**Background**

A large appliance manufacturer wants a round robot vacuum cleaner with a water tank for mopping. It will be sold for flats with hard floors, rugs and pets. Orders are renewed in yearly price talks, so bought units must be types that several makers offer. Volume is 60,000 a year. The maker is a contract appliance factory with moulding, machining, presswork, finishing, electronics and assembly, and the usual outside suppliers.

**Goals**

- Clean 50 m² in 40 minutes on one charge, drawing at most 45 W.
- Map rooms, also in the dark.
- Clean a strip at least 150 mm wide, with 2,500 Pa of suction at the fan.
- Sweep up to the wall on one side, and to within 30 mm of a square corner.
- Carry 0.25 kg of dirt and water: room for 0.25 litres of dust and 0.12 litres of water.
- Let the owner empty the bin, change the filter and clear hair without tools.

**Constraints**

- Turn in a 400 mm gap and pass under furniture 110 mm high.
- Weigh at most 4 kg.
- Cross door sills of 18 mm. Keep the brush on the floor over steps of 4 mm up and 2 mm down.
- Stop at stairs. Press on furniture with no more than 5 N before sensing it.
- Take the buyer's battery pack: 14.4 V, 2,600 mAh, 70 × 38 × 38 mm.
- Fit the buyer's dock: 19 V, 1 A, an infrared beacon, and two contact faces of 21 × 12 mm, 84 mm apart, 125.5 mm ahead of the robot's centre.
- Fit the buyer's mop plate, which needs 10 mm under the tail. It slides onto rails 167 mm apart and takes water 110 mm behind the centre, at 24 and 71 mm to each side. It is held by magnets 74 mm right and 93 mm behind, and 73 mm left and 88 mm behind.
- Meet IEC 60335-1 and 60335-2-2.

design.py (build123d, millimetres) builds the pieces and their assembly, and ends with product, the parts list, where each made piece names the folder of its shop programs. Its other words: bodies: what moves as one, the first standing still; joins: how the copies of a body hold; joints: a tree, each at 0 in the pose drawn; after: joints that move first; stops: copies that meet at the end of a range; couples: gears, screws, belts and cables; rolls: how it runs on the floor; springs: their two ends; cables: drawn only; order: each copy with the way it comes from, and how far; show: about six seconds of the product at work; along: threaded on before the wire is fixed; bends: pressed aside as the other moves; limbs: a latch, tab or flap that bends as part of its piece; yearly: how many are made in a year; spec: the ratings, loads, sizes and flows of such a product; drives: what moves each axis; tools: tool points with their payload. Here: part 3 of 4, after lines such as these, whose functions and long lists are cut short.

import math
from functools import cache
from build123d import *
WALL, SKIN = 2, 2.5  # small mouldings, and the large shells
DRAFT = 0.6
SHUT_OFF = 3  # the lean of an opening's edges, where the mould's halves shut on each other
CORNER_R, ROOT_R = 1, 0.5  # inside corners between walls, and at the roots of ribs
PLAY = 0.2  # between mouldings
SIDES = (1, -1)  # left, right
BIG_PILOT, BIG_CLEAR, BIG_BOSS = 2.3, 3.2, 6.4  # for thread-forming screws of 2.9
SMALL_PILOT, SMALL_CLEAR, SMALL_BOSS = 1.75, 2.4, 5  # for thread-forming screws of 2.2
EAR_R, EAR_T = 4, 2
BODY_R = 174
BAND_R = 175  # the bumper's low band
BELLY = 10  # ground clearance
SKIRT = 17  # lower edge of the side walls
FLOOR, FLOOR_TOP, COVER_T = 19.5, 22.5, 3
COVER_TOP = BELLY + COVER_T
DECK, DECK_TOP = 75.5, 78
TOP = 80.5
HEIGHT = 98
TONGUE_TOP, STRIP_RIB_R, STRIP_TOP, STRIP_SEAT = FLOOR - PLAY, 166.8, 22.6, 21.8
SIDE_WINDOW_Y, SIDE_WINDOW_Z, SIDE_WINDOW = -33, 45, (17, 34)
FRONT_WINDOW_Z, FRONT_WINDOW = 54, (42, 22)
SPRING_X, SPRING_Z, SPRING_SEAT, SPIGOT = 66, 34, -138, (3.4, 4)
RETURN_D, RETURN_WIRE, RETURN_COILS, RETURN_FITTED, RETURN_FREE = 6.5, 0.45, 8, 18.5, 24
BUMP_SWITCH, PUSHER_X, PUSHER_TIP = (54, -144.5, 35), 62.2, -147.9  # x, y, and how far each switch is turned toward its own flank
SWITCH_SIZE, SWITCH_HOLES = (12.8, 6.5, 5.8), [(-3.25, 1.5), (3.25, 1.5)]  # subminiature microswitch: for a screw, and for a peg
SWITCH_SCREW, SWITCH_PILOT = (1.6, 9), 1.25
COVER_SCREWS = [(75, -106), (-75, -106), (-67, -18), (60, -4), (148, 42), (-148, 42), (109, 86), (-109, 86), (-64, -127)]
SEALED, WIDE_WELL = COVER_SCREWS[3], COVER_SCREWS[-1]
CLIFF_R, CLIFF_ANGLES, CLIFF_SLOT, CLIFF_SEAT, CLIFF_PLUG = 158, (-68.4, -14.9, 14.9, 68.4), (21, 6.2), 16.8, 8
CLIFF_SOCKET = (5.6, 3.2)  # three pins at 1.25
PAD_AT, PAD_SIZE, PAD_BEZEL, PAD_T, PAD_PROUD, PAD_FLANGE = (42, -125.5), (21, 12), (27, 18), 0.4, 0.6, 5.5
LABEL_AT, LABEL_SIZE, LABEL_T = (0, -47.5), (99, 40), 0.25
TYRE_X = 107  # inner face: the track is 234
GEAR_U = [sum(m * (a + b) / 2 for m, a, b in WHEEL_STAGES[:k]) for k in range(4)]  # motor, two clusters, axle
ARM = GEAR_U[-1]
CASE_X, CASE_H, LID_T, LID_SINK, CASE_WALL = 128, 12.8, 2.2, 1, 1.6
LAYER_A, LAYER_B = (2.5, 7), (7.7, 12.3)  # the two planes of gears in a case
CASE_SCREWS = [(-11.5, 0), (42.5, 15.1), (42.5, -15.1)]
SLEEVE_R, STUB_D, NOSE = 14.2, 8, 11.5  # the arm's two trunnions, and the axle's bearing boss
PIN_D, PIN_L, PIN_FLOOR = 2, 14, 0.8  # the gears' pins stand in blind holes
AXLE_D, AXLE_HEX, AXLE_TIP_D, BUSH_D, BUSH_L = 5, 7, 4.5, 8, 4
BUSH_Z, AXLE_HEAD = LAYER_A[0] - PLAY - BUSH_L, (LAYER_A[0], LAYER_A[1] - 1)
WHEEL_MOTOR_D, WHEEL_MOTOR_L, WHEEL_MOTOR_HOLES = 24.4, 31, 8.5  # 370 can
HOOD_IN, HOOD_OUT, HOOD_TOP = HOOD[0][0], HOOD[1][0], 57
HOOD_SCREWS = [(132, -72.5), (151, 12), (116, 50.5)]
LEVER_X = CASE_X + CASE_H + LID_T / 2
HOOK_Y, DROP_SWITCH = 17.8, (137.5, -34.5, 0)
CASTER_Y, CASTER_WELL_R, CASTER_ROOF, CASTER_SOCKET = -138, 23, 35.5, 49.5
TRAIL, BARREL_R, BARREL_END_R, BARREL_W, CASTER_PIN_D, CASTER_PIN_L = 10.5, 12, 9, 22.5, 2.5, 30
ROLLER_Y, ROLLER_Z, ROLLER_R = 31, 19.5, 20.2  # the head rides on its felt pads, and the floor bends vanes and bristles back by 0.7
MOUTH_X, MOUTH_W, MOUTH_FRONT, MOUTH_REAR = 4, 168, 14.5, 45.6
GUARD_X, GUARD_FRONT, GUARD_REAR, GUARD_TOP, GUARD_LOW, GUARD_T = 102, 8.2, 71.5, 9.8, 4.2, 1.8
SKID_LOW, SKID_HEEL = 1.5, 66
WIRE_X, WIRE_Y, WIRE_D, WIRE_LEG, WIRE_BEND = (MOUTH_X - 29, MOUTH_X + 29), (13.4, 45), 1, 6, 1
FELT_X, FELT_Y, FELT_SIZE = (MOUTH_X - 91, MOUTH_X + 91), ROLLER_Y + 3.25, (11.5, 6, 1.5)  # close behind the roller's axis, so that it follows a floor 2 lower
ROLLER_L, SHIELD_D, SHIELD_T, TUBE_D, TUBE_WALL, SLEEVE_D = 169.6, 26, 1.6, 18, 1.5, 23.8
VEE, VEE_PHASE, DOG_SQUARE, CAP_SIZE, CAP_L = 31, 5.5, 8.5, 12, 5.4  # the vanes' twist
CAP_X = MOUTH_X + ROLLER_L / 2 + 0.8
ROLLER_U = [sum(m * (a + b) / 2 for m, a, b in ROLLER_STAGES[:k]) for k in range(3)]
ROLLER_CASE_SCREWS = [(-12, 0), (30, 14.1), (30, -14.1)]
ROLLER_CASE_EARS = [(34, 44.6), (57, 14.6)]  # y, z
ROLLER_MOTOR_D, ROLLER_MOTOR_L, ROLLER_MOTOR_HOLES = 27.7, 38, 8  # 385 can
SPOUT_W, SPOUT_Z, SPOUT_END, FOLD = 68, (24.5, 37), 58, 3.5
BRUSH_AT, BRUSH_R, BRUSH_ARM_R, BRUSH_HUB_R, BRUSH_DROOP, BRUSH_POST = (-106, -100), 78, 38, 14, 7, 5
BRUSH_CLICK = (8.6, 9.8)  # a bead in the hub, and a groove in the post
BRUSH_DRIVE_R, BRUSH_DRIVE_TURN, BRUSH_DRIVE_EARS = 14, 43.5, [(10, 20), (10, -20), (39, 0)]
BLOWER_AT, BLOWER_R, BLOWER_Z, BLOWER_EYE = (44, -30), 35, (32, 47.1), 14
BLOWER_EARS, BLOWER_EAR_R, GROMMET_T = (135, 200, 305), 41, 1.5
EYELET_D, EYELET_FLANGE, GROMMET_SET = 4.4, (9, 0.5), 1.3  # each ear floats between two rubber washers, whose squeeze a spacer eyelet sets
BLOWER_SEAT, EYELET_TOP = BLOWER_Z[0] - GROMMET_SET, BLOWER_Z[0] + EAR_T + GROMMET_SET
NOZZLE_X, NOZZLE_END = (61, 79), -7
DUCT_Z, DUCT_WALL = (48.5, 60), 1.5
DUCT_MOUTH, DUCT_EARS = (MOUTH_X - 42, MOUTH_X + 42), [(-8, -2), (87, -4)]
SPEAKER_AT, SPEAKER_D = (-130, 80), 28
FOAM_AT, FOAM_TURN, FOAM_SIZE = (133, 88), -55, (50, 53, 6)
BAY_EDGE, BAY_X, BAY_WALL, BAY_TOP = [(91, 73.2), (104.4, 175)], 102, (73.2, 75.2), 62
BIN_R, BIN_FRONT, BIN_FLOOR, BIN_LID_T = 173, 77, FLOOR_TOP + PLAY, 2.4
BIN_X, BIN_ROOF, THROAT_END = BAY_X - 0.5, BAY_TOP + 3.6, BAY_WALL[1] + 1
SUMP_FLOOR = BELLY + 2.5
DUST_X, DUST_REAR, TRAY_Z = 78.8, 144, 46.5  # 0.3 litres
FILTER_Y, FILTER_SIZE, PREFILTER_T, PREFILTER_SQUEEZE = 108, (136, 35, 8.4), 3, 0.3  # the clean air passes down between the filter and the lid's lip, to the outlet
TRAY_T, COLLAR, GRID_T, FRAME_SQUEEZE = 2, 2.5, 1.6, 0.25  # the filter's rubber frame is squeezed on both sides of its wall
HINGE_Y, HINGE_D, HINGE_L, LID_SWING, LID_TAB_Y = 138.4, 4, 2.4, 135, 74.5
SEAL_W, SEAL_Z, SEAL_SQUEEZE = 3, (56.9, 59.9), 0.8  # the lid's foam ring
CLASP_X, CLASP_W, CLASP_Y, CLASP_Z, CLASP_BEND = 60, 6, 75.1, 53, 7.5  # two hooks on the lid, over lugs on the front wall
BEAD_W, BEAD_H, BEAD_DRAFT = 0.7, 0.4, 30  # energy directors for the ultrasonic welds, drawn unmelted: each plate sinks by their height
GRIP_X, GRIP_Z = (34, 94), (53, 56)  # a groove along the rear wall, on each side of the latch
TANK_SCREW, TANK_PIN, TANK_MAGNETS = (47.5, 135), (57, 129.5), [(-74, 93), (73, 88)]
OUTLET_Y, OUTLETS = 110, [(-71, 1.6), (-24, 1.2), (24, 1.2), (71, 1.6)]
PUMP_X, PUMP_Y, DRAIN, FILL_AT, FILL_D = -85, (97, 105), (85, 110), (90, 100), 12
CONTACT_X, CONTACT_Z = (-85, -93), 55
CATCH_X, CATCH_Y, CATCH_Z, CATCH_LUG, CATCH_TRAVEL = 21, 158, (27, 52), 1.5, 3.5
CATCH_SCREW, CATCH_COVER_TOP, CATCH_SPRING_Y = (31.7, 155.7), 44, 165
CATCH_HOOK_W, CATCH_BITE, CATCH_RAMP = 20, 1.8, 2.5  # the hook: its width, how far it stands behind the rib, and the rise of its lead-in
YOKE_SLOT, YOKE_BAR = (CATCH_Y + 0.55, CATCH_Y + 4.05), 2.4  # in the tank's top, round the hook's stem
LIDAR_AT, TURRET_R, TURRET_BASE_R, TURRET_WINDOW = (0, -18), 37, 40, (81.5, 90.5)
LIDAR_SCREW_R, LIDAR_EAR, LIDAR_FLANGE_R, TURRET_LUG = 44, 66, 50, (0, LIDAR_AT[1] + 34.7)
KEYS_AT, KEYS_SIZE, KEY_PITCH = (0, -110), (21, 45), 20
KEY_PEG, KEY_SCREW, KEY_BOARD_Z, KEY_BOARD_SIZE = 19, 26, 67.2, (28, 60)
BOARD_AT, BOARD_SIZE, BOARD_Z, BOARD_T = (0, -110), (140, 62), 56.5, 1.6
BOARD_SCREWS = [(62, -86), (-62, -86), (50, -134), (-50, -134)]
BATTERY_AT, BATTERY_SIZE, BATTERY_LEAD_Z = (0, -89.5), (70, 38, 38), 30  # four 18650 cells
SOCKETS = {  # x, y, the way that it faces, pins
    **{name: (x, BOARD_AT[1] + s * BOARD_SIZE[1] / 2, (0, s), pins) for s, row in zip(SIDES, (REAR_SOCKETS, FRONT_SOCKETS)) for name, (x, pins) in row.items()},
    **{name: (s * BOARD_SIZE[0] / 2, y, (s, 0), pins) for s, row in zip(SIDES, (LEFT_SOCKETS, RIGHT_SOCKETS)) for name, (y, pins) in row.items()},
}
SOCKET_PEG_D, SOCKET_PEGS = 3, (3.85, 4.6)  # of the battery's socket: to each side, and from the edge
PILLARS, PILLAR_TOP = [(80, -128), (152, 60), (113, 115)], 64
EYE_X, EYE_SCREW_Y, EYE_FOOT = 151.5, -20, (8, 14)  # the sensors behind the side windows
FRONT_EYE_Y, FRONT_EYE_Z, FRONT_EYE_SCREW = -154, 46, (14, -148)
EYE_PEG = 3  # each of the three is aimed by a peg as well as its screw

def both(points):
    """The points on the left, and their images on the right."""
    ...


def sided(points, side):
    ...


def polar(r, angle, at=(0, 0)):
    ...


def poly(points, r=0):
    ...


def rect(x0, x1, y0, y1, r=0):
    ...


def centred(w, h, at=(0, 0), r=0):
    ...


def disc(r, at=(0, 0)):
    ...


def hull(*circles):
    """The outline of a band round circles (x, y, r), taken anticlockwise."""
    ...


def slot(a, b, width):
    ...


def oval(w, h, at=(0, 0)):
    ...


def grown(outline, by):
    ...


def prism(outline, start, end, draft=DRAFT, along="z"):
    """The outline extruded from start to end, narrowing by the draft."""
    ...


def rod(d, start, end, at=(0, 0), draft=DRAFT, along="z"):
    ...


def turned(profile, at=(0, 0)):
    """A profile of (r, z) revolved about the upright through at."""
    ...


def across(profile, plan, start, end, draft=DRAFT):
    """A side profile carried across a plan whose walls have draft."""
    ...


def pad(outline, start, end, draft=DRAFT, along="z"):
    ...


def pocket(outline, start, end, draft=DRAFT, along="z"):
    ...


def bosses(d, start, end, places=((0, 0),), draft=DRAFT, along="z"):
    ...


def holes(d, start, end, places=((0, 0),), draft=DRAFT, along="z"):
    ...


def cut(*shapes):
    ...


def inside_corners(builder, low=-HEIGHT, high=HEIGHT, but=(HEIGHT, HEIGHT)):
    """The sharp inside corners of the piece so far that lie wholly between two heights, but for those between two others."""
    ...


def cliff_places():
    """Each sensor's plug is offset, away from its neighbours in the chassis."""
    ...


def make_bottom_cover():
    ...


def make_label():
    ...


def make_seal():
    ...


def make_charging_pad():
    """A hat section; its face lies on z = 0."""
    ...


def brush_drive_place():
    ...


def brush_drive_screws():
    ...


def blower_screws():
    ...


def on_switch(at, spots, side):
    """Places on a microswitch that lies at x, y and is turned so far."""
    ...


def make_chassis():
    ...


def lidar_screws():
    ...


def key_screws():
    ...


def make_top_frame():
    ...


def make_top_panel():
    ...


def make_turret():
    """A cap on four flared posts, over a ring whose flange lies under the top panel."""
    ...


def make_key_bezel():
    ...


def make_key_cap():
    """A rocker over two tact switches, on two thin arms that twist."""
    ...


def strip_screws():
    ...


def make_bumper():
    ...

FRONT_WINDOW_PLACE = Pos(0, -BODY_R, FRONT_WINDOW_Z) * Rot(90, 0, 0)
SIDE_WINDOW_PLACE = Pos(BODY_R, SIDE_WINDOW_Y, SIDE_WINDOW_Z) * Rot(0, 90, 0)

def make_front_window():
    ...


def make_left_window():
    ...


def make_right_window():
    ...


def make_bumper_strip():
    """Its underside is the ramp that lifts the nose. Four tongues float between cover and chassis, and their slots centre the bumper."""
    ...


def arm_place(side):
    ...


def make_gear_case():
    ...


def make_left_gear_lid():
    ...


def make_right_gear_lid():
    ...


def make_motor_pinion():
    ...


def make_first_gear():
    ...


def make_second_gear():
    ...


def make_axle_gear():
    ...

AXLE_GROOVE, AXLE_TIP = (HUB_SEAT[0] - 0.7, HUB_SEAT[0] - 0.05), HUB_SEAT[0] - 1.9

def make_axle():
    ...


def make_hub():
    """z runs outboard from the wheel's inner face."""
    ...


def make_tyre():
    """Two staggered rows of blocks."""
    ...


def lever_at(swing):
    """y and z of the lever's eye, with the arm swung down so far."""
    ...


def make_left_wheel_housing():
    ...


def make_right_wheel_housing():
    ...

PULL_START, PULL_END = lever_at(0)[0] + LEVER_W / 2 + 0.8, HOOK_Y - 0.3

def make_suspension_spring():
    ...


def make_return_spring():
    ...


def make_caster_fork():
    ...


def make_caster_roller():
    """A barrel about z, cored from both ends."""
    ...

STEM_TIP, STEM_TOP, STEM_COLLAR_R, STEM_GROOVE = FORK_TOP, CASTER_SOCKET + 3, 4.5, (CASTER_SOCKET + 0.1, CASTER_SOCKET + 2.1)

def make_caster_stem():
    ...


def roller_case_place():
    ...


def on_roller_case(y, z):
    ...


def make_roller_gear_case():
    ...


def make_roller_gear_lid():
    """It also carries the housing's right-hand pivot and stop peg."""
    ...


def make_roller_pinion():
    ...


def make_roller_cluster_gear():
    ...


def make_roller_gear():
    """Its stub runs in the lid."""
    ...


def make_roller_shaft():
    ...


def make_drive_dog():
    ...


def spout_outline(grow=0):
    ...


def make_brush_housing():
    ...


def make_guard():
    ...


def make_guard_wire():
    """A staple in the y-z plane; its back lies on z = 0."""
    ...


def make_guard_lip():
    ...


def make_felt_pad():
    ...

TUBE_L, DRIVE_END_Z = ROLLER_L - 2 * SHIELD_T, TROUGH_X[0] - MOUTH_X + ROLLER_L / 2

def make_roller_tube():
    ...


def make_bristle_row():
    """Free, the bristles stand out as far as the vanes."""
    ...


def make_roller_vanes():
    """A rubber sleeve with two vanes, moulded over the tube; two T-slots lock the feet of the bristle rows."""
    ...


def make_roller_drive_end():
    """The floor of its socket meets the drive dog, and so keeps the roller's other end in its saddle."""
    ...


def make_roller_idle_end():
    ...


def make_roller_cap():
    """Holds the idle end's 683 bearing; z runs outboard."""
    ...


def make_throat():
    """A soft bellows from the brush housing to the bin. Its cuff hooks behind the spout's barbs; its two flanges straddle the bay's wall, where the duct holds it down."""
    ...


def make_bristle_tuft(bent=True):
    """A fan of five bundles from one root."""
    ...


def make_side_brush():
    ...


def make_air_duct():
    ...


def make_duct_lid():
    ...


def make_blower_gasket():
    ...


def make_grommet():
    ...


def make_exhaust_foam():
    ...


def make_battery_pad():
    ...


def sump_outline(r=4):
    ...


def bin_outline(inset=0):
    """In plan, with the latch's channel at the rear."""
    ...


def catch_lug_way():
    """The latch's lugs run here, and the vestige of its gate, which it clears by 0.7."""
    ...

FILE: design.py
def dust_outline(inset=0):
    return rect(-DUST_X + inset, DUST_X - inset, BIN_FRONT + 2.1 + inset, DUST_REAR - inset, max(2 - inset, 1))


def outlet_outline(grow=0):
    return rect(DUCT_MOUTH[0] + WALL - grow, DUCT_MOUTH[1] - WALL + grow, DUCT_Z[0] + DUCT_WALL - grow, DUCT_Z[1] - WALL + grow, 1.5 + grow)


def hinge_grooves():
    return rod(HINGE_D + 0.3, -DUST_X - HINGE_L - 0.3, DUST_X + HINGE_L + 0.3, (HINGE_Y, BAY_TOP), 0, "x")


def hinge_block(side):
    return rect(side * DUST_X, side * (DUST_X + HINGE_L + WALL), HINGE_Y - HINGE_D, HINGE_Y + HINGE_D)


def wet_rooms():
    """The tank and the pump's room, in plan."""
    hinge_blocks = Sketch([hinge_block(s) for s in SIDES])
    pump_wall = rect(-BIN_X, -DUST_X, PUMP_Y[1] + 7, PUMP_Y[1] + 8.6)
    return bin_outline(2.1) - rect(-DUST_X - 1.6, DUST_X + 1.6, 0, DUST_REAR + 1.6) - hinge_blocks - pump_wall - rect(-CATCH_X - 3.4, CATCH_X + 3.4, CATCH_Y - 2.1, BODY_R)


def grip_grooves():
    return [prism(rect(s * GRIP_X[0], s * GRIP_X[1], *GRIP_Z, 1.4), DUST_REAR - 10, BODY_R, 0, "y") - rod(2 * BIN_R - 2, 0, TOP, draft=0) for s in SIDES]


def make_bin_body():
    """Dust chamber in the middle, tank at the left and rear, pump room at the right."""
    floor, sump_floor = BIN_FLOOR + WALL, SUMP_FLOOR + WALL
    lug = poly([(BIN_FRONT + 0.6, CLASP_Z), (BIN_FRONT - 0.5, CLASP_Z), (BIN_FRONT - 0.5, CLASP_Z + 0.6), (BIN_FRONT + 0.6, CLASP_Z + 3)])
    ports = [(PUMP_X, y) for y in PUMP_Y]
    with BuildPart() as body:
        # Under a block: the sump, two rails that the mop plate slides onto, and the skirt of the rear wall; then all is trimmed to the outline
        pad(centred(4 * BODY_R, 4 * BODY_R), BIN_FLOOR, BAY_TOP, 0)
        pad(sump_outline(), BIN_FLOOR, SUMP_FLOOR)
        for s in SIDES:
            pad(rect(s * 82.5, s * 84.5, 118, 150.5) + rect(s * 84, s * 88.5, 124, 126) + rect(s * 84, s * 88.5, 134, 136), BIN_FLOOR, SKIRT + 0.5)
        fillet(inside_corners(body, but=(SKIRT, SKIRT + 0.5)), CORNER_R)
        inside = rod(2 * (BIN_R - WALL), BIN_FLOOR, BELLY, draft=-DRAFT)
        add([prism(rect(s * CATCH_SCREW[0], s * 98, DUST_REAR - 10, BODY_R), BIN_FLOOR, SKIRT) - inside.fillet(CORNER_R, inside.edges().group_by(Axis.Z)[-1]) for s in SIDES])
        add(prism(bin_outline(), BIN_FLOOR, BAY_TOP) + prism(bin_outline(), BIN_FLOOR, SUMP_FLOOR), mode=Mode.INTERSECT)
        # Rooms; a step in the dust chamber carries the filter tray
        dust, wet = prism(dust_outline(0.8), BAY_TOP, sump_floor), prism(wet_rooms(), BAY_TOP, sump_floor)
        above_floor = prism(rect(-BODY_R, BODY_R, 0, BODY_R), floor, TOP, 0) + prism(grown(sump_outline(0), -WALL), floor, SUMP_FLOOR)
        cut(dust & above_floor, wet & above_floor)
        fillet(inside_corners(body, but=(SKIRT, BIN_FLOOR)), CORNER_R)
        bosses(SMALL_BOSS, BIN_FLOOR, SKIRT + WALL, both([CATCH_SCREW]))
        cut(prism(dust_outline(), BAY_TOP, TRAY_Z), catch_lug_way(), hinge_grooves(), *grip_grooves())
        # Bosses that close over the screws, pins and magnets; the pump's two ports; the tank's drain
        bosses(SMALL_BOSS, sump_floor, sump_floor + 6, both([TANK_SCREW]))
        holes(SMALL_PILOT, SUMP_FLOOR, sump_floor + 4.5, both([TANK_SCREW]))
        bosses(SMALL_BOSS, sump_floor, sump_floor + 3.5, both([TANK_PIN]))
        holes(2.1, SUMP_FLOOR, sump_floor + 2, both([TANK_PIN]), 0)
        bosses(SMALL_BOSS, floor, floor + 2.5, both([CATCH_SCREW]))
        holes(SMALL_PILOT, SKIRT + WALL, floor + 1, both([CATCH_SCREW]))
        bosses(8.8, sump_floor, sump_floor + 2.5, TANK_MAGNETS)
        holes(6.1, SUMP_FLOOR, SUMP_FLOOR + 3, TANK_MAGNETS, 0)
        bosses(6, sump_floor, floor, ports)
        holes(3.32, floor, SUMP_FLOOR, ports)
        holes(2.5, SUMP_FLOOR, sump_floor, [DRAIN], 0)
        # Front wall: the lugs for the lid's hooks, inlet, outlet and the contacts' holes
        add([prism(lug, s * CLASP_X - CLASP_W / 2, s * CLASP_X + CLASP_W / 2, 0, "x") for s in SIDES])
        cut(*(prism(outline, BIN_FRONT - 1, BIN_FRONT + 4, along="y") for outline in (spout_outline(), outlet_outline())))
        holes(2.56, BIN_FRONT - 1, BIN_FRONT + 3, [(x, CONTACT_Z) for x in CONTACT_X], 0, "y")
    return body.part


def make_tank_floor():
    """Welded under the bin. Its grooves lead from the drain to the pump, and from the pump to four outlets; a bead runs round each of the two ways, and round the rim."""
    feed = [[DRAIN, (DRAIN[0] - 6, 115), (60, 121), (-60, 121), (PUMP_X + 2, 114), (PUMP_X, PUMP_Y[1])]]
    delivery = [[(PUMP_X, PUMP_Y[0]), (PUMP_X + 8, 102), (0, 102), (0, OUTLET_Y)], [(OUTLETS[0][0], OUTLET_Y), (OUTLETS[-1][0], OUTLET_Y)]]
    band = lambda ways, width: Sketch() + [slot(a, b, width) for way in ways for a, b in zip(way, way[1:])]
    face, recess = SUMP_FLOOR - BEAD_H, BELLY + 0.25
    with BuildPart() as plate:
        pad(grown(sump_outline(), -0.1), face, BELLY, 0)
        chamfer(plate.edges().group_by(Axis.Z)[0], 0.8)
        beads = [band(ways, 3 + 2 * BEAD_W) - band(ways, 3) for ways in (feed, delivery)] + [grown(sump_outline(), -0.6) - grown(sump_outline(), -0.6 - BEAD_W)]
        add([prism(bead, face, SUMP_FLOOR, BEAD_DRAFT) for bead in beads])
        bosses(4.4, face, SUMP_FLOOR, both([TANK_SCREW]), BEAD_DRAFT)
        add([prism(disc(2.2, at) - disc(2.2 - BEAD_W, at), face, SUMP_FLOOR, BEAD_DRAFT) for at in TANK_MAGNETS])  # these two melt down on the magnets
        pocket(band(feed + delivery, 2.6), face, SUMP_FLOOR - 1.2, 0)
        cut(*(rod(d, BELLY, SUMP_FLOOR, (x, OUTLET_Y), 0) for x, d in OUTLETS))
        holes(4.5, BELLY, BELLY + 1.2, both([TANK_SCREW]), 0)
        holes(SMALL_CLEAR, BELLY, SUMP_FLOOR, both([TANK_SCREW]), 0)
        holes(2.1, BELLY, SUMP_FLOOR, both([TANK_PIN]), 0)
        # The underside: a shallow panel with a sloping facet and a mark under each magnet, and the outlets' trough
        pocket(rect(-82, 82, BIN_FRONT + 2, 98.5, 4), BELLY, recess, 0)
        cut(across(poly([(89, BELLY), (97, BELLY), (97, recess), (96.4, recess + 0.7), (89, recess)]), poly([(-63, 88), (67, 88), (62, 98), (-59, 98)]), BELLY, SUMP_FLOOR))
        pocket(Sketch() + [poly([polar(4.2, 90 * k, TANK_MAGNETS[0]) for k in range(4)], 1), disc(2.8, TANK_MAGNETS[1])], recess, recess + 0.4, 0)
        pocket(oval(152, 7.5, (0, OUTLET_Y)), BELLY, recess, 0)
    return plate.part


def make_tank_top():
    face, top = BAY_TOP + BEAD_H, BAY_TOP + BIN_LID_T
    with BuildPart() as plate:
        pad(bin_outline(0.45) - rect(-DUST_X, DUST_X, 0, DUST_REAR), face, top, 0)
        # A yoke guides the latch's stem close under its hook
        half, (front, rear) = CATCH_HOOK_W / 2 + 0.6, YOKE_SLOT
        pad(rect(-half - YOKE_BAR, half + YOKE_BAR, CATCH_Y - 2, rear + YOKE_BAR, CORNER_R) - rect(-half, half, front, rear, ROOT_R), face, top, 0)
        # A bead runs along the walls round each room; two caps close over the lid's pins as it melts
        add([prism(grown(room, 0.3 + BEAD_W) - grown(room, 0.3), face, BAY_TOP, BEAD_DRAFT) for room in wet_rooms().faces()])
        add([prism(hinge_block(s), face, BIN_ROOF - PLAY, 0) for s in SIDES])
        # Tongues locate it in the tank and in the pump's room while it is welded
        add([prism(centred(BIN_X - DUST_X - 4.6, 1.4, (s * (BIN_X + DUST_X - 0.5) / 2, y)), face, BAY_TOP - 1.5, 0) for s in SIDES for y in (BIN_FRONT + 3.1, 130)])
        cut(Pos(0, 0, BEAD_H) * hinge_grooves())
        holes(FILL_D, BAY_TOP, top, [FILL_AT], 0)
        pocket(slot(FILL_AT, (FILL_AT[0], FILL_AT[1] + 12), FILL_D + 4.4), top, top - 1.1, 0)
    return plate.part


def make_fill_plug():
    """Its flange lies on z = 0, with a tab to pull. A bead holds it in; a pinhole lets air in as the pump draws."""
    with BuildPart() as plug:
        pad(hull((0, 0, FILL_D / 2 + 2), (0, 13, 4)), 0, 1.1, 0)
        add(turned([(0, 0), (FILL_D / 2 + 0.3, 0), (FILL_D / 2 + 0.3, -1.4), (FILL_D / 2 + 0.7, -1.8), (FILL_D / 2 - 0.6, -5), (0, -5)]))
        holes(FILL_D - 4, -5, -0.5)
        holes(0.6, -0.5, 1.1, draft=0)
    return plug.part


TRAY_TOP, FRAME_LOW, TRAY_GATE = TRAY_Z + TRAY_T, TRAY_Z - COLLAR - 0.4, (0, DUST_REAR - 7)
FOAM_FILTER_Z = FRAME_LOW + GRID_T
FILTER_Z = FOAM_FILTER_Z + PREFILTER_T - PREFILTER_SQUEEZE


def filter_outline(grow=0):
    return centred(FILTER_SIZE[0] + 2 * grow, FILTER_SIZE[1] + 2 * grow, (0, FILTER_Y), 1.5 + grow)


def clasp_taper(side):
    """The width of a hook, which narrows toward its barb."""
    return prism(centred(CLASP_W + 0.5, 5.6, (side * CLASP_X, CLASP_Y)), BAY_TOP + BIN_LID_T, TRAY_Z, SHUT_OFF)


def clasp_window(side):
    """The mould's steel reaches through the lid to the top of a hook's barb."""
    return clasp_taper(side) & prism(rect(-BIN_X, BIN_X, CLASP_Y + 1.15, DUST_REAR), BAY_TOP + BIN_LID_T, CLASP_Z - 0.05)


def make_bin_lid():
    """Hinged at the rear, and snapped shut by two hooks in front. Its lip carries the seal; its ribs hold the filter down."""
    hook = poly([(CLASP_Y - 1, BAY_TOP), (CLASP_Y + 2.1, BAY_TOP), (CLASP_Y + 2.1, CLASP_Z - 0.6), (CLASP_Y + 1, CLASP_Z - 2.8), (CLASP_Y - 1, CLASP_Z - 2.8)])
    half, top, lip = DUST_X - 0.3, BAY_TOP + BIN_LID_T - 0.2, SEAL_W - SEAL_SQUEEZE - 0.03
    with BuildPart() as lid:
        pad(rect(-half, half, BIN_FRONT + 0.5, DUST_REAR - 0.8) + rect(-12, 12, LID_TAB_Y, BIN_FRONT + 2), BAY_TOP, top, 0)  # with a tab to lift it by
        pad(dust_outline(lip) - dust_outline(lip + 1.4), BAY_TOP, SEAL_Z[0])
        for s in SIDES:
            bosses(HINGE_D, s * (DUST_X - lip - 1), s * (DUST_X + HINGE_L), [(HINGE_Y, BAY_TOP)], 0, "x")
            pad(rect(s * CLASP_X - CLASP_W, s * CLASP_X + CLASP_W, CLASP_Y, BIN_FRONT + 2), BAY_TOP, top, 0)
            add(across(hook, rect(-BIN_X, BIN_X, CLASP_Y, CLASP_Y + 4), BAY_TOP, TRAY_Z) & clasp_taper(s))
            cut(clasp_window(s))
        add([prism(centred(1.4, FILTER_SIZE[1] - 2, (x, FILTER_Y)), BAY_TOP, FILTER_Z + FILTER_SIZE[2]) for x in (-63, -21, 21, 63)])
    return lid.part


def make_lid_seal():
    with BuildPart() as ring:
        pad(dust_outline(-SEAL_SQUEEZE) - dust_outline(SEAL_W - SEAL_SQUEEZE), 0, SEAL_Z[1] - SEAL_Z[0], 0)
    return ring.part


def make_filter_tray():
    """Cemented into the bin all round, it parts the dirt from the clean air. With the filter lifted out of its collar, the dirt is tipped out here."""
    bore = WALL - 2 * FRAME_SQUEEZE
    with BuildPart() as tray:
        pad(dust_outline(0.22), TRAY_Z, TRAY_TOP, 0)
        pad(filter_outline(bore + 1.4), TRAY_Z, TRAY_Z - COLLAR, 0)
        bosses(3.2, TRAY_Z, TRAY_Z - COLLAR, [TRAY_GATE])  # a pip for the sprue
        pocket(filter_outline(bore), TRAY_TOP, TRAY_Z - COLLAR)
        pocket(filter_outline(bore + 0.5), TRAY_TOP, TRAY_TOP - 0.6, 45)
    return tray.part


def make_filter_frame():
    """A rubber basket that grips the pleated filter over its foam, and plugs into the tray's collar. Two tabs lift all three out as one."""
    (w, d, _), outer, rim = FILTER_SIZE, WALL - FRAME_SQUEEZE, TRAY_TOP + 6
    with BuildPart() as frame:
        pad(filter_outline(outer), TRAY_TOP, FRAME_LOW)
        pad(filter_outline(outer + 2.25), TRAY_TOP, TRAY_TOP + WALL, 0)
        pad(filter_outline(outer), TRAY_TOP + WALL, rim)
        add([prism(centred(WALL - 0.4, 20, (s * (w / 2 + outer - WALL / 2), FILTER_Y)), rim, BAY_TOP - 1.5) for s in SIDES])
        pocket(filter_outline(-FRAME_SQUEEZE), rim, FOAM_FILTER_Z)
        with Locations((0, FILTER_Y)), GridLocations((w - 4) / 6, (d - 4) / 2, 6, 2):
            pocket(centred((w - 4) / 6 - 2, (d - 4) / 2 - 2, r=1), FRAME_LOW, FOAM_FILTER_Z, 0)
    return frame.part


def make_foam_filter():
    with BuildPart() as foam:
        pad(centred(FILTER_SIZE[0] - 0.8, FILTER_SIZE[1] - 0.8, r=1.5), 0, PREFILTER_T, 0)
    return foam.part


def make_outlet_gasket():
    with BuildPart() as gasket:
        pad(outlet_outline(3.4) - outlet_outline(), 0, 3, 0)
    return gasket.part


FLAP_SIZE, FLAP_ROOT = (SPOUT_W + 4, SPOUT_Z[1] - SPOUT_Z[0] + 9.5, 0.5), 6


def make_inlet_flap():
    """Hangs from its upper edge, which lies on y = 0; the air lifts it."""
    with BuildPart() as flap:
        pad(rect(-FLAP_SIZE[0] / 2, FLAP_SIZE[0] / 2, -FLAP_SIZE[1], 0, 2), 0, FLAP_SIZE[2], 0)
    return flap.part


CONTACT_PROFILE = [(0, -4), (1, -4), (1.25, -3.6), (1.25, 0), (2.5, 0), (2.5, 0.6), (2.2, 0.9), (0, 0.9)]


def make_bin_contact():
    with BuildPart() as rivet:
        add(turned(CONTACT_PROFILE))
    return rivet.part


CATCH_SEAT = SKIRT + WALL + RETURN_FITTED


def make_bin_latch():
    """A hollow slider: a finger presses it down, and its hook leaves the top frame's rib."""
    low, top = CATCH_Z
    front, tip = CATCH_Y + PLAY, BIN_ROOF + CATCH_BITE
    plan = disc(BIN_R - 0.15) & rect(-CATCH_X, CATCH_X, front, BODY_R)
    with BuildPart() as latch:
        pad(plan.fillet_2d(CORNER_R - PLAY, plan.vertices().group_by(Axis.Y)[0]), low, top)
        pad(rect(-CATCH_X - CATCH_LUG, CATCH_X + CATCH_LUG, front + 1, front + 10), low, low + 4)
        # The seals press the hook against the frame's rib, and its stem against the front of the yoke on the tank's top
        add(across(poly([(front + 0.3, top), (front + 3.7, top), (front + 3.55, tip), (front + 3.1, tip), (front + 0.42, tip - CATCH_RAMP)]), centred(CATCH_HOOK_W, 40, (0, front)), top, TOP))
        pocket(grown(plan, -1.8), low, top - WALL)
        fillet(inside_corners(latch, low, top - WALL, but=(low, low + 4)), CORNER_R)
        # The spring's seat and spigot
        pad(centred(1.4, 12.2, (0, CATCH_SPRING_Y + 0.5)) + centred(8, 1.4, (0, CATCH_SPRING_Y)), top - WALL, CATCH_SEAT)
        bosses(4, top - WALL, CATCH_SEAT - 8, [(0, CATCH_SPRING_Y)])
        add([prism(centred(30, 1, (0, front + y)), top, top + 0.6, 0) for y in (6, 8.5, 11)])
    return latch.part


def make_latch_cover():
    """Closes the latch's channel from below and behind."""
    half, top = CATCH_SCREW[0] - 0.7, SKIRT + WALL
    plan = poly([(-41, 143), (41, 143), (36, CATCH_SCREW[1] + 4), (half, 164), (half, 180), (-half, 180), (-half, 164), (-36, CATCH_SCREW[1] + 4)]) & disc(BAND_R)
    with BuildPart() as cover:
        pad(plan, SKIRT - 0.2, top, 0)
        pad(plan, top, CATCH_COVER_TOP, 0.52)
        room = rod(2 * BIN_R + 0.1, top, TOP, draft=-0.52)
        cut(room.fillet(CORNER_R, room.edges().group_by(Axis.Z)[0]))
        holes(SMALL_CLEAR, SKIRT - 1, top, both([CATCH_SCREW]), 0)
        bosses(4.4, top, top + 3, [(0, CATCH_SPRING_Y)], 0)
        bosses(3, top, CATCH_Z[0] - CATCH_TRAVEL, [(s * (CATCH_X - 1), CATCH_Y + 6) for s in SIDES])  # the latch's lower stops
        cut(*(prism(rect(-26, 26, *span, 1), SKIRT - 1, SKIRT + 0.3, 0) for span in ((145, 157), (158.5, 170))))
    return cover.part


# ---- Circuit boards, bare

def board_holes():
    return [(x - BOARD_AT[0], y - BOARD_AT[1]) for x, y in BOARD_SCREWS]


def make_main_board():
    with BuildPart() as board:
        pad(centred(*BOARD_SIZE, r=3), 0, BOARD_T, 0)
        holes(BIG_CLEAR, 0, BOARD_T, board_holes(), 0)
        holes(SOCKET_PEG_D, 0, BOARD_T, [(SOCKETS["battery"][0] + s * SOCKET_PEGS[0], BOARD_SIZE[1] / 2 - SOCKET_PEGS[1]) for s in SIDES], 0)
    return board.part


def make_key_board():
    with BuildPart() as board:
        pad(centred(*KEY_BOARD_SIZE, r=3), 0, BOARD_T, 0)
        holes(2.7, 0, BOARD_T, [(0, s * KEY_SCREW) for s in SIDES], 0)
    return board.part


# ---- Bought parts, to their catalogue sizes; of the units only the outside is drawn

@cache
def make_screw(d, length, head, height, point):
    """A pan head with a cross recess; a thread-forming screw ends in a point."""
    r = d / 2
    tip = [(0, -length), (0.2 * r, -length), (r, 0.8 * d - length)] if point else [(0, -length), (0.75 * r, -length), (r, 0.3 - length)]
    with BuildPart() as screw:
        add(turned([*tip, (r, 0), (head / 2, 0), (head / 2, 0.55 * height), (0.33 * head, height), (0, height)]))
        pocket(centred(0.55 * head, 0.14 * head) + centred(0.14 * head, 0.55 * head), height, 0.4 * height, 0)
    return screw.part


def make_dowel(d, length):
    with BuildPart() as pin:
        bosses(d, 0, length, draft=0)
        chamfer(pin.edges().filter_by(GeomType.CIRCLE), d / 10)
    return pin.part


def make_ring(outer, inner, length):
    with BuildPart() as ring:
        pad(disc(outer / 2) - disc(inner / 2), 0, length, 0)
    return ring.part


def make_clip(d, outer, thickness):
    """An E-clip for a groove of diameter d; it opens toward +x."""
    gap = 0.42 * d
    with BuildPart() as clip:
        pad(disc(outer / 2) - disc(d / 2) - poly([(0, gap), (d / 2, gap), (outer, outer / 2), (outer, -outer / 2), (d / 2, -gap), (0, -gap)]), 0, thickness, 0)
    return clip.part


def make_caster_ring():
    """An O-ring of 3 x 1.5, flattened where it grips the stem's groove."""
    with BuildPart() as ring:
        add(turned(disc(0.75, (2.3, 0.8))))
        holes(3.2, 0, 2, draft=0)
    return ring.part

def make_eyelet():
    with BuildPart() as eyelet:
        bosses(EYELET_D, BLOWER_SEAT, EYELET_TOP, draft=0)
        bosses(EYELET_FLANGE[0], EYELET_TOP, EYELET_TOP + EYELET_FLANGE[1], draft=0)
        holes(3.1, BLOWER_SEAT, EYELET_TOP + EYELET_FLANGE[1], draft=0)
    return eyelet.part


def make_motor(d, length, pilot, shaft, screw, screw_r, encoder):
    """A brushed can motor: its face lies on z = 0."""
    with BuildPart() as can:
        bosses(d, 0, -length, draft=0)
        fillet(can.edges().filter_by(GeomType.CIRCLE), 1)
        bosses(pilot, 0, 1.6, draft=0)
        if encoder:  # Hall board with its plug
            bosses(d - 1.4, -length, -length - 1.6, draft=0)
            pad(centred(4, 13, (-9, 0)), -length - 1.6, -length - 7, 0)
        else:
            add([prism(centred(3, 0.6, (s * 10, 0)), -length, -length - 4, 0) for s in SIDES])
        holes(shaft + 0.1, 2, -length - 2, draft=0)
        holes(screw, 0, -4, [(0, s * screw_r) for s in SIDES], 0)
    return can.part


def make_motor_shaft(d, length, tip, encoder):
    with BuildPart() as shaft:
        bosses(d, -length - (5 if encoder else 0), tip, draft=0)
        if encoder:  # magnet disc
            bosses(12, -length - 2.6, -length - 5, draft=0)
    return shaft.part


def make_brush_gearmotor():
    """It stands on z = 0; its output points down."""
    with BuildPart() as drive:
        pad(slot((0, 0), (20, 0), 2 * BRUSH_DRIVE_R), 0, 11, 0)
        bosses(24.4, 11, 31, [(20, 0)], 0)
        add([prism(centred(0.6, 3, (20 + s * 8, 0)), 31, 34, 0) for s in SIDES])
        bosses(12, 0, -7, draft=0)
        for at in BRUSH_DRIVE_EARS:
            pad(slot(at, (12, 0), 2 * EAR_R), 0, EAR_T, 0)
        holes(BIG_CLEAR, 0, EAR_T, BRUSH_DRIVE_EARS, 0)
        holes(7.3, -7, 6, draft=0)
    return drive.part


def make_brush_post():
    with BuildPart() as post:
        bosses(7.2, 5.9, -9, draft=0)
        pad(centred(BRUSH_POST, BRUSH_POST), -9, -16, 0)
        chamfer(post.edges().group_by(Axis.Z)[0], 0.6)
        pocket(centred(BRUSH_POST + 1, BRUSH_POST + 1) - centred(BRUSH_POST - 0.9, BRUSH_POST - 0.9), *(z - FLOOR_TOP for z in BRUSH_CLICK), 0)
    return post.part


def make_blower():
    """A volute with its eye on top, a tangent nozzle, three ears, and motor and driver board below."""
    (low, top), (x0, x1), end = BLOWER_Z, (x - BLOWER_AT[0] for x in NOZZLE_X), NOZZLE_END - BLOWER_AT[1]
    ears = [polar(BLOWER_EAR_R, a) for a in BLOWER_EARS]
    with BuildPart() as blower:
        bosses(2 * BLOWER_R - 0.4, low, top, draft=0)
        fillet(blower.edges().filter_by(GeomType.CIRCLE), 3)
        pad(rect(x0, x1, 0, end), low, top, 0)
        for at in ears:
            pad(slot(at, (at[0] * 0.7, at[1] * 0.7), 2 * EAR_R), low, low + EAR_T, 0)
        bosses(26, low, low - 6, draft=0)
        pad(poly([polar(24, 30 + 120 * k) for k in range(3)], 5), low - 6, low - 7.6, 0)
        pad(rect(-23, -12, -5, 5), low - 3, low - 7.6, 0)
        pocket(disc(BLOWER_R - 1.8) + rect(x0 + 1.2, x1 - 1.6, 0, end + 1), low + 1.4, top - 1.4, 0)
        holes(2 * BLOWER_EYE, top - 2, top, draft=0)
        holes(3.1, low - 5, low + 2, draft=0)
        holes(EYELET_D + 0.4, low, low + EAR_T, ears, 0)
    return blower.part


def make_impeller():
    low, top = BLOWER_Z[0] + 2.2, BLOWER_Z[1] - 2.2
    with BuildPart() as impeller:
        bosses(54, low, low + 1, draft=0)
        bosses(3, BLOWER_Z[0] - 4.9, low + 5, draft=0)
        with PolarLocations(0, 9):
            pad(Face(Wire([Edge.make_three_point_arc((11, 0), (18, 4), (23, 13)), Edge.make_line((23, 13), (22.2, 13.4)), Edge.make_three_point_arc((22.2, 13.4), (17.4, 4.7), (10.8, 0.9)), Edge.make_line((10.8, 0.9), (11, 0))])), low + 1, top - 1, 0)
        pad(disc(27) - disc(BLOWER_EYE), top - 1, top, 0)
    return impeller.part


LIDAR_BASE, LIDAR_MOTOR = (DUCT_Z[1] + WALL, DECK - 4), polar(46.5, 225)


def make_lidar_base():
    """The belt runs under its cover, from the motor in the lobe to the head."""
    low, top = LIDAR_BASE
    ears = [polar(LIDAR_SCREW_R, 90 * k) for k in range(4)]
    with BuildPart() as base:
        pad(hull((0, 0, 33), (*LIDAR_MOTOR, 14)), low, top, 0)
        bosses(24.4, low, low - 14, [LIDAR_MOTOR], 0)
        pad(slot(ears[0], ears[2], 10) + slot(ears[1], ears[3], 10), LIDAR_EAR, LIDAR_EAR + EAR_T, 0)
        pad(centred(10, 6, (-8, -26)), low, low - 5, 0)
        holes(BIG_CLEAR, LIDAR_EAR, LIDAR_EAR + EAR_T, ears, 0)
        holes(25.1, top, low + 2, draft=0)
    return base.part


def make_lidar_head():
    low, top = LIDAR_BASE
    with BuildPart() as head:
        bosses(60, top + 0.5, HEIGHT - 3, draft=0)
        fillet(head.edges().group_by(Axis.Z)[-1], 2)
        bosses(25, top + 0.5, low + 2.1, draft=0)
        for x, d in ((-11, 6), (11, 8)):  # laser and camera
            holes(d, -31, -24, [(x, sum(TURRET_WINDOW) / 2)], 0, "y")
    return head.part


def make_battery():
    w, d, h = BATTERY_SIZE
    with BuildPart() as pack:
        pad(centred(d, h, (0, h / 2), 9), -w / 2, w / 2, 0, "x")
        fillet(pack.faces().filter_by(Axis.X).edges(), 3)
        pad(centred(4, 8.5, (-w / 2, 0)), BATTERY_LEAD_Z - COVER_TOP - 6, BATTERY_LEAD_Z - COVER_TOP + 6, 0)  # its keyed socket
    return pack.part


def make_switch():
    w, d, h = SWITCH_SIZE
    with BuildPart() as switch:
        pad(centred(w, d), 0, h, 0)
        add([prism(centred(0.9, 3, (x, d / 2 + 1.5)), h / 2 - 0.3, h / 2 + 0.3, 0) for x in (-5, 0, 5)])
        holes(2, 0, h, SWITCH_HOLES, 0)
        cut(make_switch_blade())
    return switch.part


def make_switch_blade():
    _, d, h = SWITCH_SIZE
    with BuildPart() as blade:
        pad(poly([(-5.8, d / 2 - 1), (-5.5, d / 2 - 1), (-5.5, -d / 2 - 0.5), (7.5, -d / 2 - 2.4), (7.5, -d / 2 - 2.7), (-5.8, -d / 2 - 0.8)]), h / 2 - 2, h / 2 + 2, 0)
    return blade.part


def make_cliff_sensor():
    with BuildPart() as sensor:
        pad(oval(24, 7.2), CLIFF_SEAT, FLOOR, 0)
        pad(oval(CLIFF_SLOT[0] - 0.4, CLIFF_SLOT[1] - 0.4), CLIFF_SEAT, CLIFF_SEAT - 2.5, 0)
        pad(centred(*CLIFF_SOCKET, (CLIFF_PLUG, 0)), FLOOR, FLOOR + 5, 0)
    return sensor.part


def make_side_sensor():
    """It stands on z = 0 and looks toward +x and -x alike; its ear lies toward the rear."""
    ear, eye = (0, EYE_SCREW_Y - SIDE_WINDOW_Y), SIDE_WINDOW_Z - FLOOR_TOP
    with BuildPart() as sensor:
        pad(centred(*EYE_FOOT, r=1.5), 0, eye + 12, 0)
        pad(slot((0, 0), ear, 2 * EAR_R), 0, EAR_T, 0)
        holes(BIG_CLEAR, 0, EAR_T, [ear], 0)
        holes(EYE_PEG + 0.1, 0, 3, draft=0)
        for s in SIDES:
            holes(5, s * 4, s * 3, [(0, eye - 5), (0, eye + 5)], 0, "x")
    return sensor.part


def make_front_receiver():
    """Three infrared eyes behind blinds find the dock's beacon."""
    ear = (FRONT_EYE_SCREW[0], FRONT_EYE_SCREW[1] - FRONT_EYE_Y)
    with BuildPart() as receiver:
        pad(rect(-18, 18, -3.5, 2.4, 1), 0, 15, 0)
        add([prism(slot((x, 0), (x, y), 7), 0, EAR_T, 0) for x, y in both([ear])])
        holes(BIG_CLEAR, 0, EAR_T, [ear], 0)
        holes(EYE_PEG + 0.1, 0, EAR_T, sided([ear], -1), 0)
        holes(6, -3.5, -1, [(x, FRONT_WINDOW_Z - FRONT_EYE_Z) for x in (-11, 0, 11)], 0, "y")
    return receiver.part


def make_speaker():
    with BuildPart() as speaker:
        add(turned([(0, 3.5), (SPEAKER_D / 2 - 2.5, 5), (SPEAKER_D / 2, 5), (SPEAKER_D / 2, 0.5), (SPEAKER_D / 2 - 0.5, 0), (0, 0)]))
    return speaker.part


def make_pump():
    """It stands on z = 0, with its two nozzles pointing down."""
    half = (PUMP_Y[1] - PUMP_Y[0]) / 2
    with BuildPart() as pump:
        pad(centred(12, 16, (-2.4, 0), 3), 0, 14, 0)
        bosses(11.6, 14, 31, [(-2.4, 0)], 0)
        bosses(3.25, 0, -6, [(0, s * half) for s in SIDES])
        holes(1.8, -6, 3, [(0, s * half) for s in SIDES], 0)
    return pump.part


def make_contact_block():
    """Two spring pins in a block whose grooves straddle the bay's wall."""
    x0, x1 = CONTACT_X[1] - 3, CONTACT_X[0] + 3
    with BuildPart() as block:
        pad(rect(x0 + 0.1, x1 - 0.1, BAY_WALL[0], BAY_WALL[1]), CONTACT_Z - 4, CONTACT_Z + 4, -DRAFT)
        pad(rect(x0 - 1.5, x1 + 1.5, BAY_WALL[0] - 6, BAY_WALL[0] + 0.2) + rect(x0 - 1.5, x1 + 1.5, BAY_WALL[1] - 0.2, BAY_WALL[1] + 0.6), CONTACT_Z - 4, CONTACT_Z + 4, 0)
        bosses(2, BAY_WALL[1], BIN_FRONT - 0.55, [(x, CONTACT_Z) for x in CONTACT_X], 0, "y")
    return block.part


def make_pleated_filter():
    w, d, h = FILTER_SIZE
    with BuildPart() as cassette:
        pad(centred(w, d, r=1.5), 0, h, 0)
        with GridLocations(4, 0, 33, 1):
            pocket(poly([(-1.7, h), (1.7, h), (0.2, 1), (-0.2, 1)]), -d / 2 + 2, d / 2 - 2, 0, "y")
    return cassette.part


# ---- Where the copies lie

ARMS = {"left": 1, "right": -1}
UP, DOWN = Location(), Rot(180, 0, 0)  # a screw's head
LID_SCREW_Z = CASE_H + LID_T - LID_SINK
ROLLER_AT = Pos(MOUTH_X, ROLLER_Y, ROLLER_Z) * Rot(VEE_PHASE, 0, 0)
CAP_AT = Plane.YZ.location * Pos(ROLLER_Y, ROLLER_Z, CAP_X)
BRUSH_TURNED = Pos(*BRUSH_AT) * Rot(0, 0, -89)
FLAP_TOP = TRAY_Z - 2
FLAP_AT = Pos(MOUTH_X, BIN_FRONT + 2.95 + (BAY_TOP - FLAP_TOP) * math.tan(math.radians(DRAFT)), FLAP_TOP) * Rot(90 + DRAFT, 0, 0) * Pos(0, 0, -FLAP_SIZE[2])
BIN_FACE = Plane.XZ.offset(-BIN_FRONT - (CONTACT_Z - BIN_FLOOR) * math.tan(math.radians(DRAFT))).location
SWITCH_SEATS = ((BUMP_SWITCH, FLOOR_TOP), (DROP_SWITCH, HOOD_TOP))
SWITCHES = [Pos(s * x, y, z) * Rot(0, 0, s * turn) * (UP if s > 0 else Pos(0, 0, SWITCH_SIZE[2]) * Rot(0, 180, 0)) for (x, y, turn), z in SWITCH_SEATS for s in SIDES]


def at_height(places, z, way=UP):
    return [Pos(x, y, z) * way for x, y in places]


def on_arms(*spots):
    """The same places on the left and on the right gear arm."""
    return [arm_place(s) * Pos(*spot) for s in SIDES for spot in spots]


def on_roller_drive(*spots):
    return [roller_case_place() * Pos(*spot) for spot in spots]


def copies(piece, places):
    return [place * piece for place in places]


if __name__ == "__main__":
    big_screw, small_screw, long_screw = make_screw(2.9, 9.5, 5.5, 2.4, True), make_screw(2.2, 6.5, 4.2, 1.8, True), make_screw(2.2, 9.5, 4.2, 1.8, True)
    gear_pin, bush, return_spring = make_dowel(PIN_D, PIN_L), make_ring(BUSH_D, AXLE_D + 0.02, BUSH_L), make_return_spring()
    wheels = on_arms((ARM, 0, TYRE_X - CASE_X))
    assembly = Compound(children=[
        Location() * make_chassis(),  # Chassis-1
        Location() * make_bottom_cover(),  # Bottom cover-1
        *copies(big_screw, at_height(COVER_SCREWS, FLOOR - WALL, DOWN)),  # Cover screw
        Pos(*LABEL_AT, BELLY + LABEL_T) * make_label(),  # Rating label-1
        Pos(*SEALED, BELLY + LABEL_T) * make_seal(),  # Warranty seal-1
        *copies(make_charging_pad(), at_height(both([PAD_AT]), BELLY - PAD_PROUD)),  # Charging pad
        Location() * make_top_frame(),  # Top frame-1
        *copies(big_screw, at_height(both(PILLARS), PILLAR_TOP - WALL, DOWN)),  # Frame screw
        Location() * make_top_panel(),  # Top panel-1
        Pos(*LIDAR_AT) * make_turret(),  # Turret-1
        Pos(*KEYS_AT) * make_key_bezel(),  # Key bezel-1
        Pos(*KEYS_AT) * make_key_cap(),  # Key cap-1
        Location() * make_bumper(),  # Bumper-1
        Location() * make_bumper_strip(),  # Bumper strip-1
        *copies(small_screw, at_height(strip_screws(), STRIP_SEAT, DOWN)),  # Strip screw
        FRONT_WINDOW_PLACE * make_front_window(),  # Front window-1
        SIDE_WINDOW_PLACE * make_left_window(),  # Left window-1
        Rot(0, 0, 180) * Pos(0, -2 * SIDE_WINDOW_Y) * SIDE_WINDOW_PLACE * make_right_window(),  # Right window-1
        *copies(return_spring, [Plane.XZ.location * Pos(s * SPRING_X, SPRING_Z, -SPRING_SEAT) for s in SIDES]),  # Bumper spring
        *copies(make_switch(), SWITCHES),  # Microswitch
        *copies(make_switch_blade(), SWITCHES),  # Switch blade
        *copies(make_screw(*SWITCH_SCREW, 3, 1.3, True), [Pos(*on_switch(at, SWITCH_HOLES, s)[0], z + SWITCH_SIZE[2]) for at, z in SWITCH_SEATS for s in SIDES]),  # Switch screw
        # Wheel modules: the left one's copies come first
        Location() * make_left_wheel_housing(),  # Left wheel housing-1
        Location() * make_right_wheel_housing(),  # Right wheel housing-1
        *copies(big_screw, at_height(both(HOOD_SCREWS), FLOOR_TOP + EAR_T)),  # Housing screw
        *copies(make_suspension_spring(), [Pos(s * LEVER_X, PULL_END, lever_at(0)[1]) * Rot(90, 0, 0) for s in SIDES]),  # Suspension spring
        *copies(make_gear_case(), on_arms((0, 0, 0))),  # Gear case
        arm_place(1) * make_left_gear_lid(),  # Left gear lid-1
        arm_place(-1) * make_right_gear_lid(),  # Right gear lid-1
        *copies(long_screw, on_arms(*((u, v, LID_SCREW_Z) for u, v in CASE_SCREWS))),  # Gear lid screw
        *copies(make_motor(WHEEL_MOTOR_D, WHEEL_MOTOR_L, 6.4, 2, 3, WHEEL_MOTOR_HOLES, True), on_arms((0, 0, 0))),  # Wheel motor
        *copies(make_motor_shaft(2, WHEEL_MOTOR_L, LAYER_A[1], True), on_arms((0, 0, 0))),  # Wheel motor shaft
        *copies(make_screw(3, 5, 5.6, 2.4, False), on_arms(*((0, s * WHEEL_MOTOR_HOLES, WALL) for s in SIDES))),  # Wheel motor screw
        *copies(make_motor_pinion(), on_arms((0, 0, 0))),  # Motor pinion
        *copies(make_first_gear(), on_arms((GEAR_U[1], 0, 0))),  # First gear
        *copies(make_second_gear(), on_arms((GEAR_U[2], 0, 0))),  # Second gear
        *copies(make_axle_gear(), on_arms((ARM, 0, 0))),  # Axle gear
        *copies(gear_pin, on_arms(*((u, 0, PIN_FLOOR) for u in GEAR_U[1:3])) + on_roller_drive((ROLLER_U[1], 0, PIN_FLOOR))),  # Gear pin
        *copies(bush, on_arms((ARM, 0, BUSH_Z), (ARM, 0, -NOSE)) + on_roller_drive((ROLLER_U[-1], 0, BUSH_Z))),  # Bush
        *copies(make_axle(), on_arms((ARM, 0, 0))),  # Axle
        *copies(make_hub(), wheels),  # Hub
        *copies(make_tyre(), wheels),  # Tyre
        *copies(make_clip(3.2, 7, 0.6), on_arms((ARM, 0, AXLE_GROOVE[1] - 0.6))),  # Wheel clip
        # Caster
        Pos(0, CASTER_Y) * make_caster_fork(),  # Caster fork-1
        Pos(0, CASTER_Y) * make_caster_stem(),  # Caster stem-1
        Pos(0, CASTER_Y, STEM_GROOVE[0]) * make_caster_ring(),  # Caster ring-1
        Plane.YZ.location * Pos(CASTER_Y + TRAIL, BARREL_R) * make_caster_roller(),  # Caster roller-1
        Plane.YZ.location * Pos(CASTER_Y + TRAIL, BARREL_R, -CASTER_PIN_L / 2) * make_dowel(CASTER_PIN_D, CASTER_PIN_L),  # Caster pin-1
        # Main roller
        Location() * make_brush_housing(),  # Brush housing-1
        Location() * make_throat(),  # Throat-1
        roller_case_place() * make_roller_gear_case(),  # Roller gear case-1
        roller_case_place() * make_roller_gear_lid(),  # Roller gear lid-1
        *copies(long_screw, on_roller_drive(*((u, v, LID_SCREW_Z) for u, v in ROLLER_CASE_SCREWS), *((*on_roller_case(*at), EAR_T) for at in ROLLER_CASE_EARS))),  # Roller drive screw
        roller_case_place() * make_motor(ROLLER_MOTOR_D, ROLLER_MOTOR_L, 10, 2.3, 2.5, ROLLER_MOTOR_HOLES, False),  # Roller motor-1
        roller_case_place() * make_motor_shaft(2.3, ROLLER_MOTOR_L, LAYER_B[1], False),  # Roller motor shaft-1
        *copies(make_screw(2.5, 5, 5, 2.1, False), on_roller_drive(*((0, s * ROLLER_MOTOR_HOLES, WALL) for s in SIDES))),  # Roller motor screw
        roller_case_place() * make_roller_pinion(),  # Roller pinion-1
        roller_case_place() * Pos(ROLLER_U[1]) * make_roller_cluster_gear(),  # Roller cluster gear-1
        roller_case_place() * Pos(ROLLER_U[2]) * make_roller_gear(),  # Roller gear-1
        roller_case_place() * Pos(ROLLER_U[2]) * make_roller_shaft(),  # Roller shaft-1
        roller_case_place() * Pos(ROLLER_U[2]) * make_drive_dog(),  # Drive dog-1
        ROLLER_AT * make_roller_tube(),  # Roller tube-1
        ROLLER_AT * make_roller_vanes(),  # Roller vanes-1
        *copies(make_bristle_row(), [ROLLER_AT, ROLLER_AT * Rot(180, 0, 0)]),  # Bristle row
        roller_case_place() * Pos(ROLLER_U[2], 0, DRIVE_END_Z) * DOWN * make_roller_drive_end(),  # Roller drive end-1
        ROLLER_AT * Pos(ROLLER_L / 2) * Rot(0, -90, 0) * make_roller_idle_end(),  # Roller idle end-1
        CAP_AT * Pos(0, 0, -8.3) * make_dowel(3, 12),  # Roller pin-1
        CAP_AT * Pos(0, 0, 0.7) * make_ring(4.3, 3, 3),  # Roller bearing inner-1
        CAP_AT * Pos(0, 0, 0.7) * make_ring(7, 4.4, 3),  # Roller bearing outer-1
        CAP_AT * make_roller_cap(),  # Roller cap-1
        Location() * make_guard(),  # Guard-1
        *copies(make_guard_wire(), [Pos(x, 0, GUARD_LOW - WIRE_D / 2) for x in WIRE_X]),  # Guard wire
        Pos(MOUTH_X, MOUTH_REAR + 1, GUARD_LOW) * make_guard_lip(),  # Guard lip-1
        *copies(make_felt_pad(), [Pos(x, FELT_Y, SKID_LOW - FELT_SIZE[2]) for x in FELT_X]),  # Felt pad
        # Side brush
        brush_drive_place() * make_brush_gearmotor(),  # Brush gearmotor-1
        BRUSH_TURNED * Pos(0, 0, FLOOR_TOP) * make_brush_post(),  # Brush post-1
        *copies(big_screw, at_height(brush_drive_screws(), FLOOR_TOP + EAR_T)),  # Gearmotor screw
        BRUSH_TURNED * make_side_brush(),  # Side brush-1
        *copies(make_bristle_tuft(), [BRUSH_TURNED * Rot(0, 0, 120 * k) for k in range(3)]),  # Bristle tuft
        # Air path
        Pos(*BLOWER_AT) * make_blower(),  # Blower-1
        Pos(*BLOWER_AT) * make_impeller(),  # Impeller-1
        *copies(make_grommet(), at_height(blower_screws(), BLOWER_SEAT) + at_height(blower_screws(), EYELET_TOP - GROMMET_T)),  # Blower mount
        *copies(make_eyelet(), at_height(blower_screws(), 0)),  # Blower eyelet
        *copies(make_screw(2.9, 13, 5.5, 2.4, True), at_height(blower_screws(), EYELET_TOP + EYELET_FLANGE[1])),  # Blower screw
        Pos(*BLOWER_AT, BLOWER_Z[1]) * make_blower_gasket(),  # Blower gasket-1
        Location() * make_air_duct(),  # Air duct-1
        Location() * make_duct_lid(),  # Duct lid-1
        *copies(big_screw, at_height(DUCT_EARS, DUCT_Z[0] + EAR_T)),  # Duct screw
        Pos(*FOAM_AT, FLOOR_TOP + FOAM_SIZE[1] / 2) * Rot(0, 0, FOAM_TURN) * Rot(90, 0, 0) * Pos(0, 0, -FOAM_SIZE[2] / 2) * make_exhaust_foam(),  # Exhaust foam-1
        # Bin and tank
        Location() * make_bin_body(),  # Bin body-1
        Location() * make_tank_floor(),  # Tank floor-1
        Location() * make_tank_top(),  # Tank top-1
        Location() * make_bin_lid(),  # Bin lid-1
        Pos(0, 0, SEAL_Z[0]) * make_lid_seal(),  # Lid seal-1
        *copies(small_screw, at_height(both([TANK_SCREW]), BELLY + 1.2, DOWN) + at_height(both([CATCH_SCREW]), SKIRT - PLAY, DOWN)),  # Bin screw
        *copies(make_dowel(6, 3), at_height(TANK_MAGNETS, SUMP_FLOOR)),  # Mop magnet
        Pos(*FILL_AT, BAY_TOP + BIN_LID_T - 1.1) * make_fill_plug(),  # Fill plug-1
        *copies(make_dowel(2, 6), at_height(both([TANK_PIN]), BELLY)),  # Tank pin
        Location() * make_filter_tray(),  # Filter tray-1
        Location() * make_filter_frame(),  # Filter frame-1
        Pos(0, FILTER_Y, FOAM_FILTER_Z) * make_foam_filter(),  # Foam filter-1
        Pos(0, FILTER_Y, FILTER_Z) * make_pleated_filter(),  # Pleated filter-1
        FLAP_AT * make_inlet_flap(),  # Inlet flap-1
        BIN_FACE * make_outlet_gasket(),  # Outlet gasket-1
        Pos(PUMP_X, sum(PUMP_Y) / 2, BIN_FLOOR + WALL) * make_pump(),  # Pump-1
        *copies(make_bin_contact(), [BIN_FACE * Pos(x, CONTACT_Z) for x in CONTACT_X]),  # Bin contact
        Location() * make_contact_block(),  # Contact block-1
        Location() * make_bin_latch(),  # Bin latch-1
        Location() * make_latch_cover(),  # Latch cover-1
        Pos(0, CATCH_SPRING_Y, SKIRT + WALL) * return_spring,  # Latch spring-1

        # Electrics
        Pos(*BATTERY_AT, COVER_TOP) * make_battery(),  # Battery-1
        Pos(*BATTERY_AT, COVER_TOP + BATTERY_SIZE[2] - 0.6) * make_battery_pad(),  # Battery pad-1
        Pos(*BOARD_AT, BOARD_Z) * make_main_board(),  # Main board-1
        *copies(big_screw, at_height(BOARD_SCREWS, BOARD_Z + BOARD_T)),  # Board screw
        Pos(*KEYS_AT, KEY_BOARD_Z) * make_key_board(),  # Key board-1
        *copies(small_screw, at_height(key_screws(), KEY_BOARD_Z, DOWN)),  # Key board screw
        Pos(*LIDAR_AT) * make_lidar_base(),  # Lidar base-1
        Pos(*LIDAR_AT) * make_lidar_head(),  # Lidar head-1
        *copies(big_screw, at_height(lidar_screws(), LIDAR_EAR, DOWN)),  # Lidar screw
        *copies(make_cliff_sensor(), cliff_places()),  # Cliff sensor
        Pos(-EYE_X, SIDE_WINDOW_Y, FLOOR_TOP) * make_side_sensor(),  # Wall sensor-1
        Pos(EYE_X, SIDE_WINDOW_Y, FLOOR_TOP) * make_side_sensor(),  # Side receiver-1
        Pos(0, FRONT_EYE_Y, FRONT_EYE_Z) * make_front_receiver(),  # Dock receiver-1
        *copies(big_screw, at_height(both([(EYE_X, EYE_SCREW_Y)]), FLOOR_TOP + EAR_T) + at_height([FRONT_EYE_SCREW], FRONT_EYE_Z + EAR_T)),  # Sensor screw
        Pos(*SPEAKER_AT, FLOOR_TOP) * make_speaker(),  # Speaker-1
    ])


# ---- The product

def made(material, finish, folder=None, **more):
    return {"folder": folder, "material": material, "finish": finish, **more}


def unit(name, grams, finish="black plastic", **more):
    return {"bought": name, "grams": grams, "finish": finish, **more}


def tapped(d, pitch, radius):
    return [{"male": False, "d": d, "pitch": pitch, "from": [0, s * radius, 0], "to": [0, s * radius, -4]} for s in SIDES]


def named(piece, *numbers):
    """Copies first to last, or 1 to last."""
    first, last = (1, *numbers)[-2:]
    return [f"{piece}-{k}" for k in range(first, last + 1)]
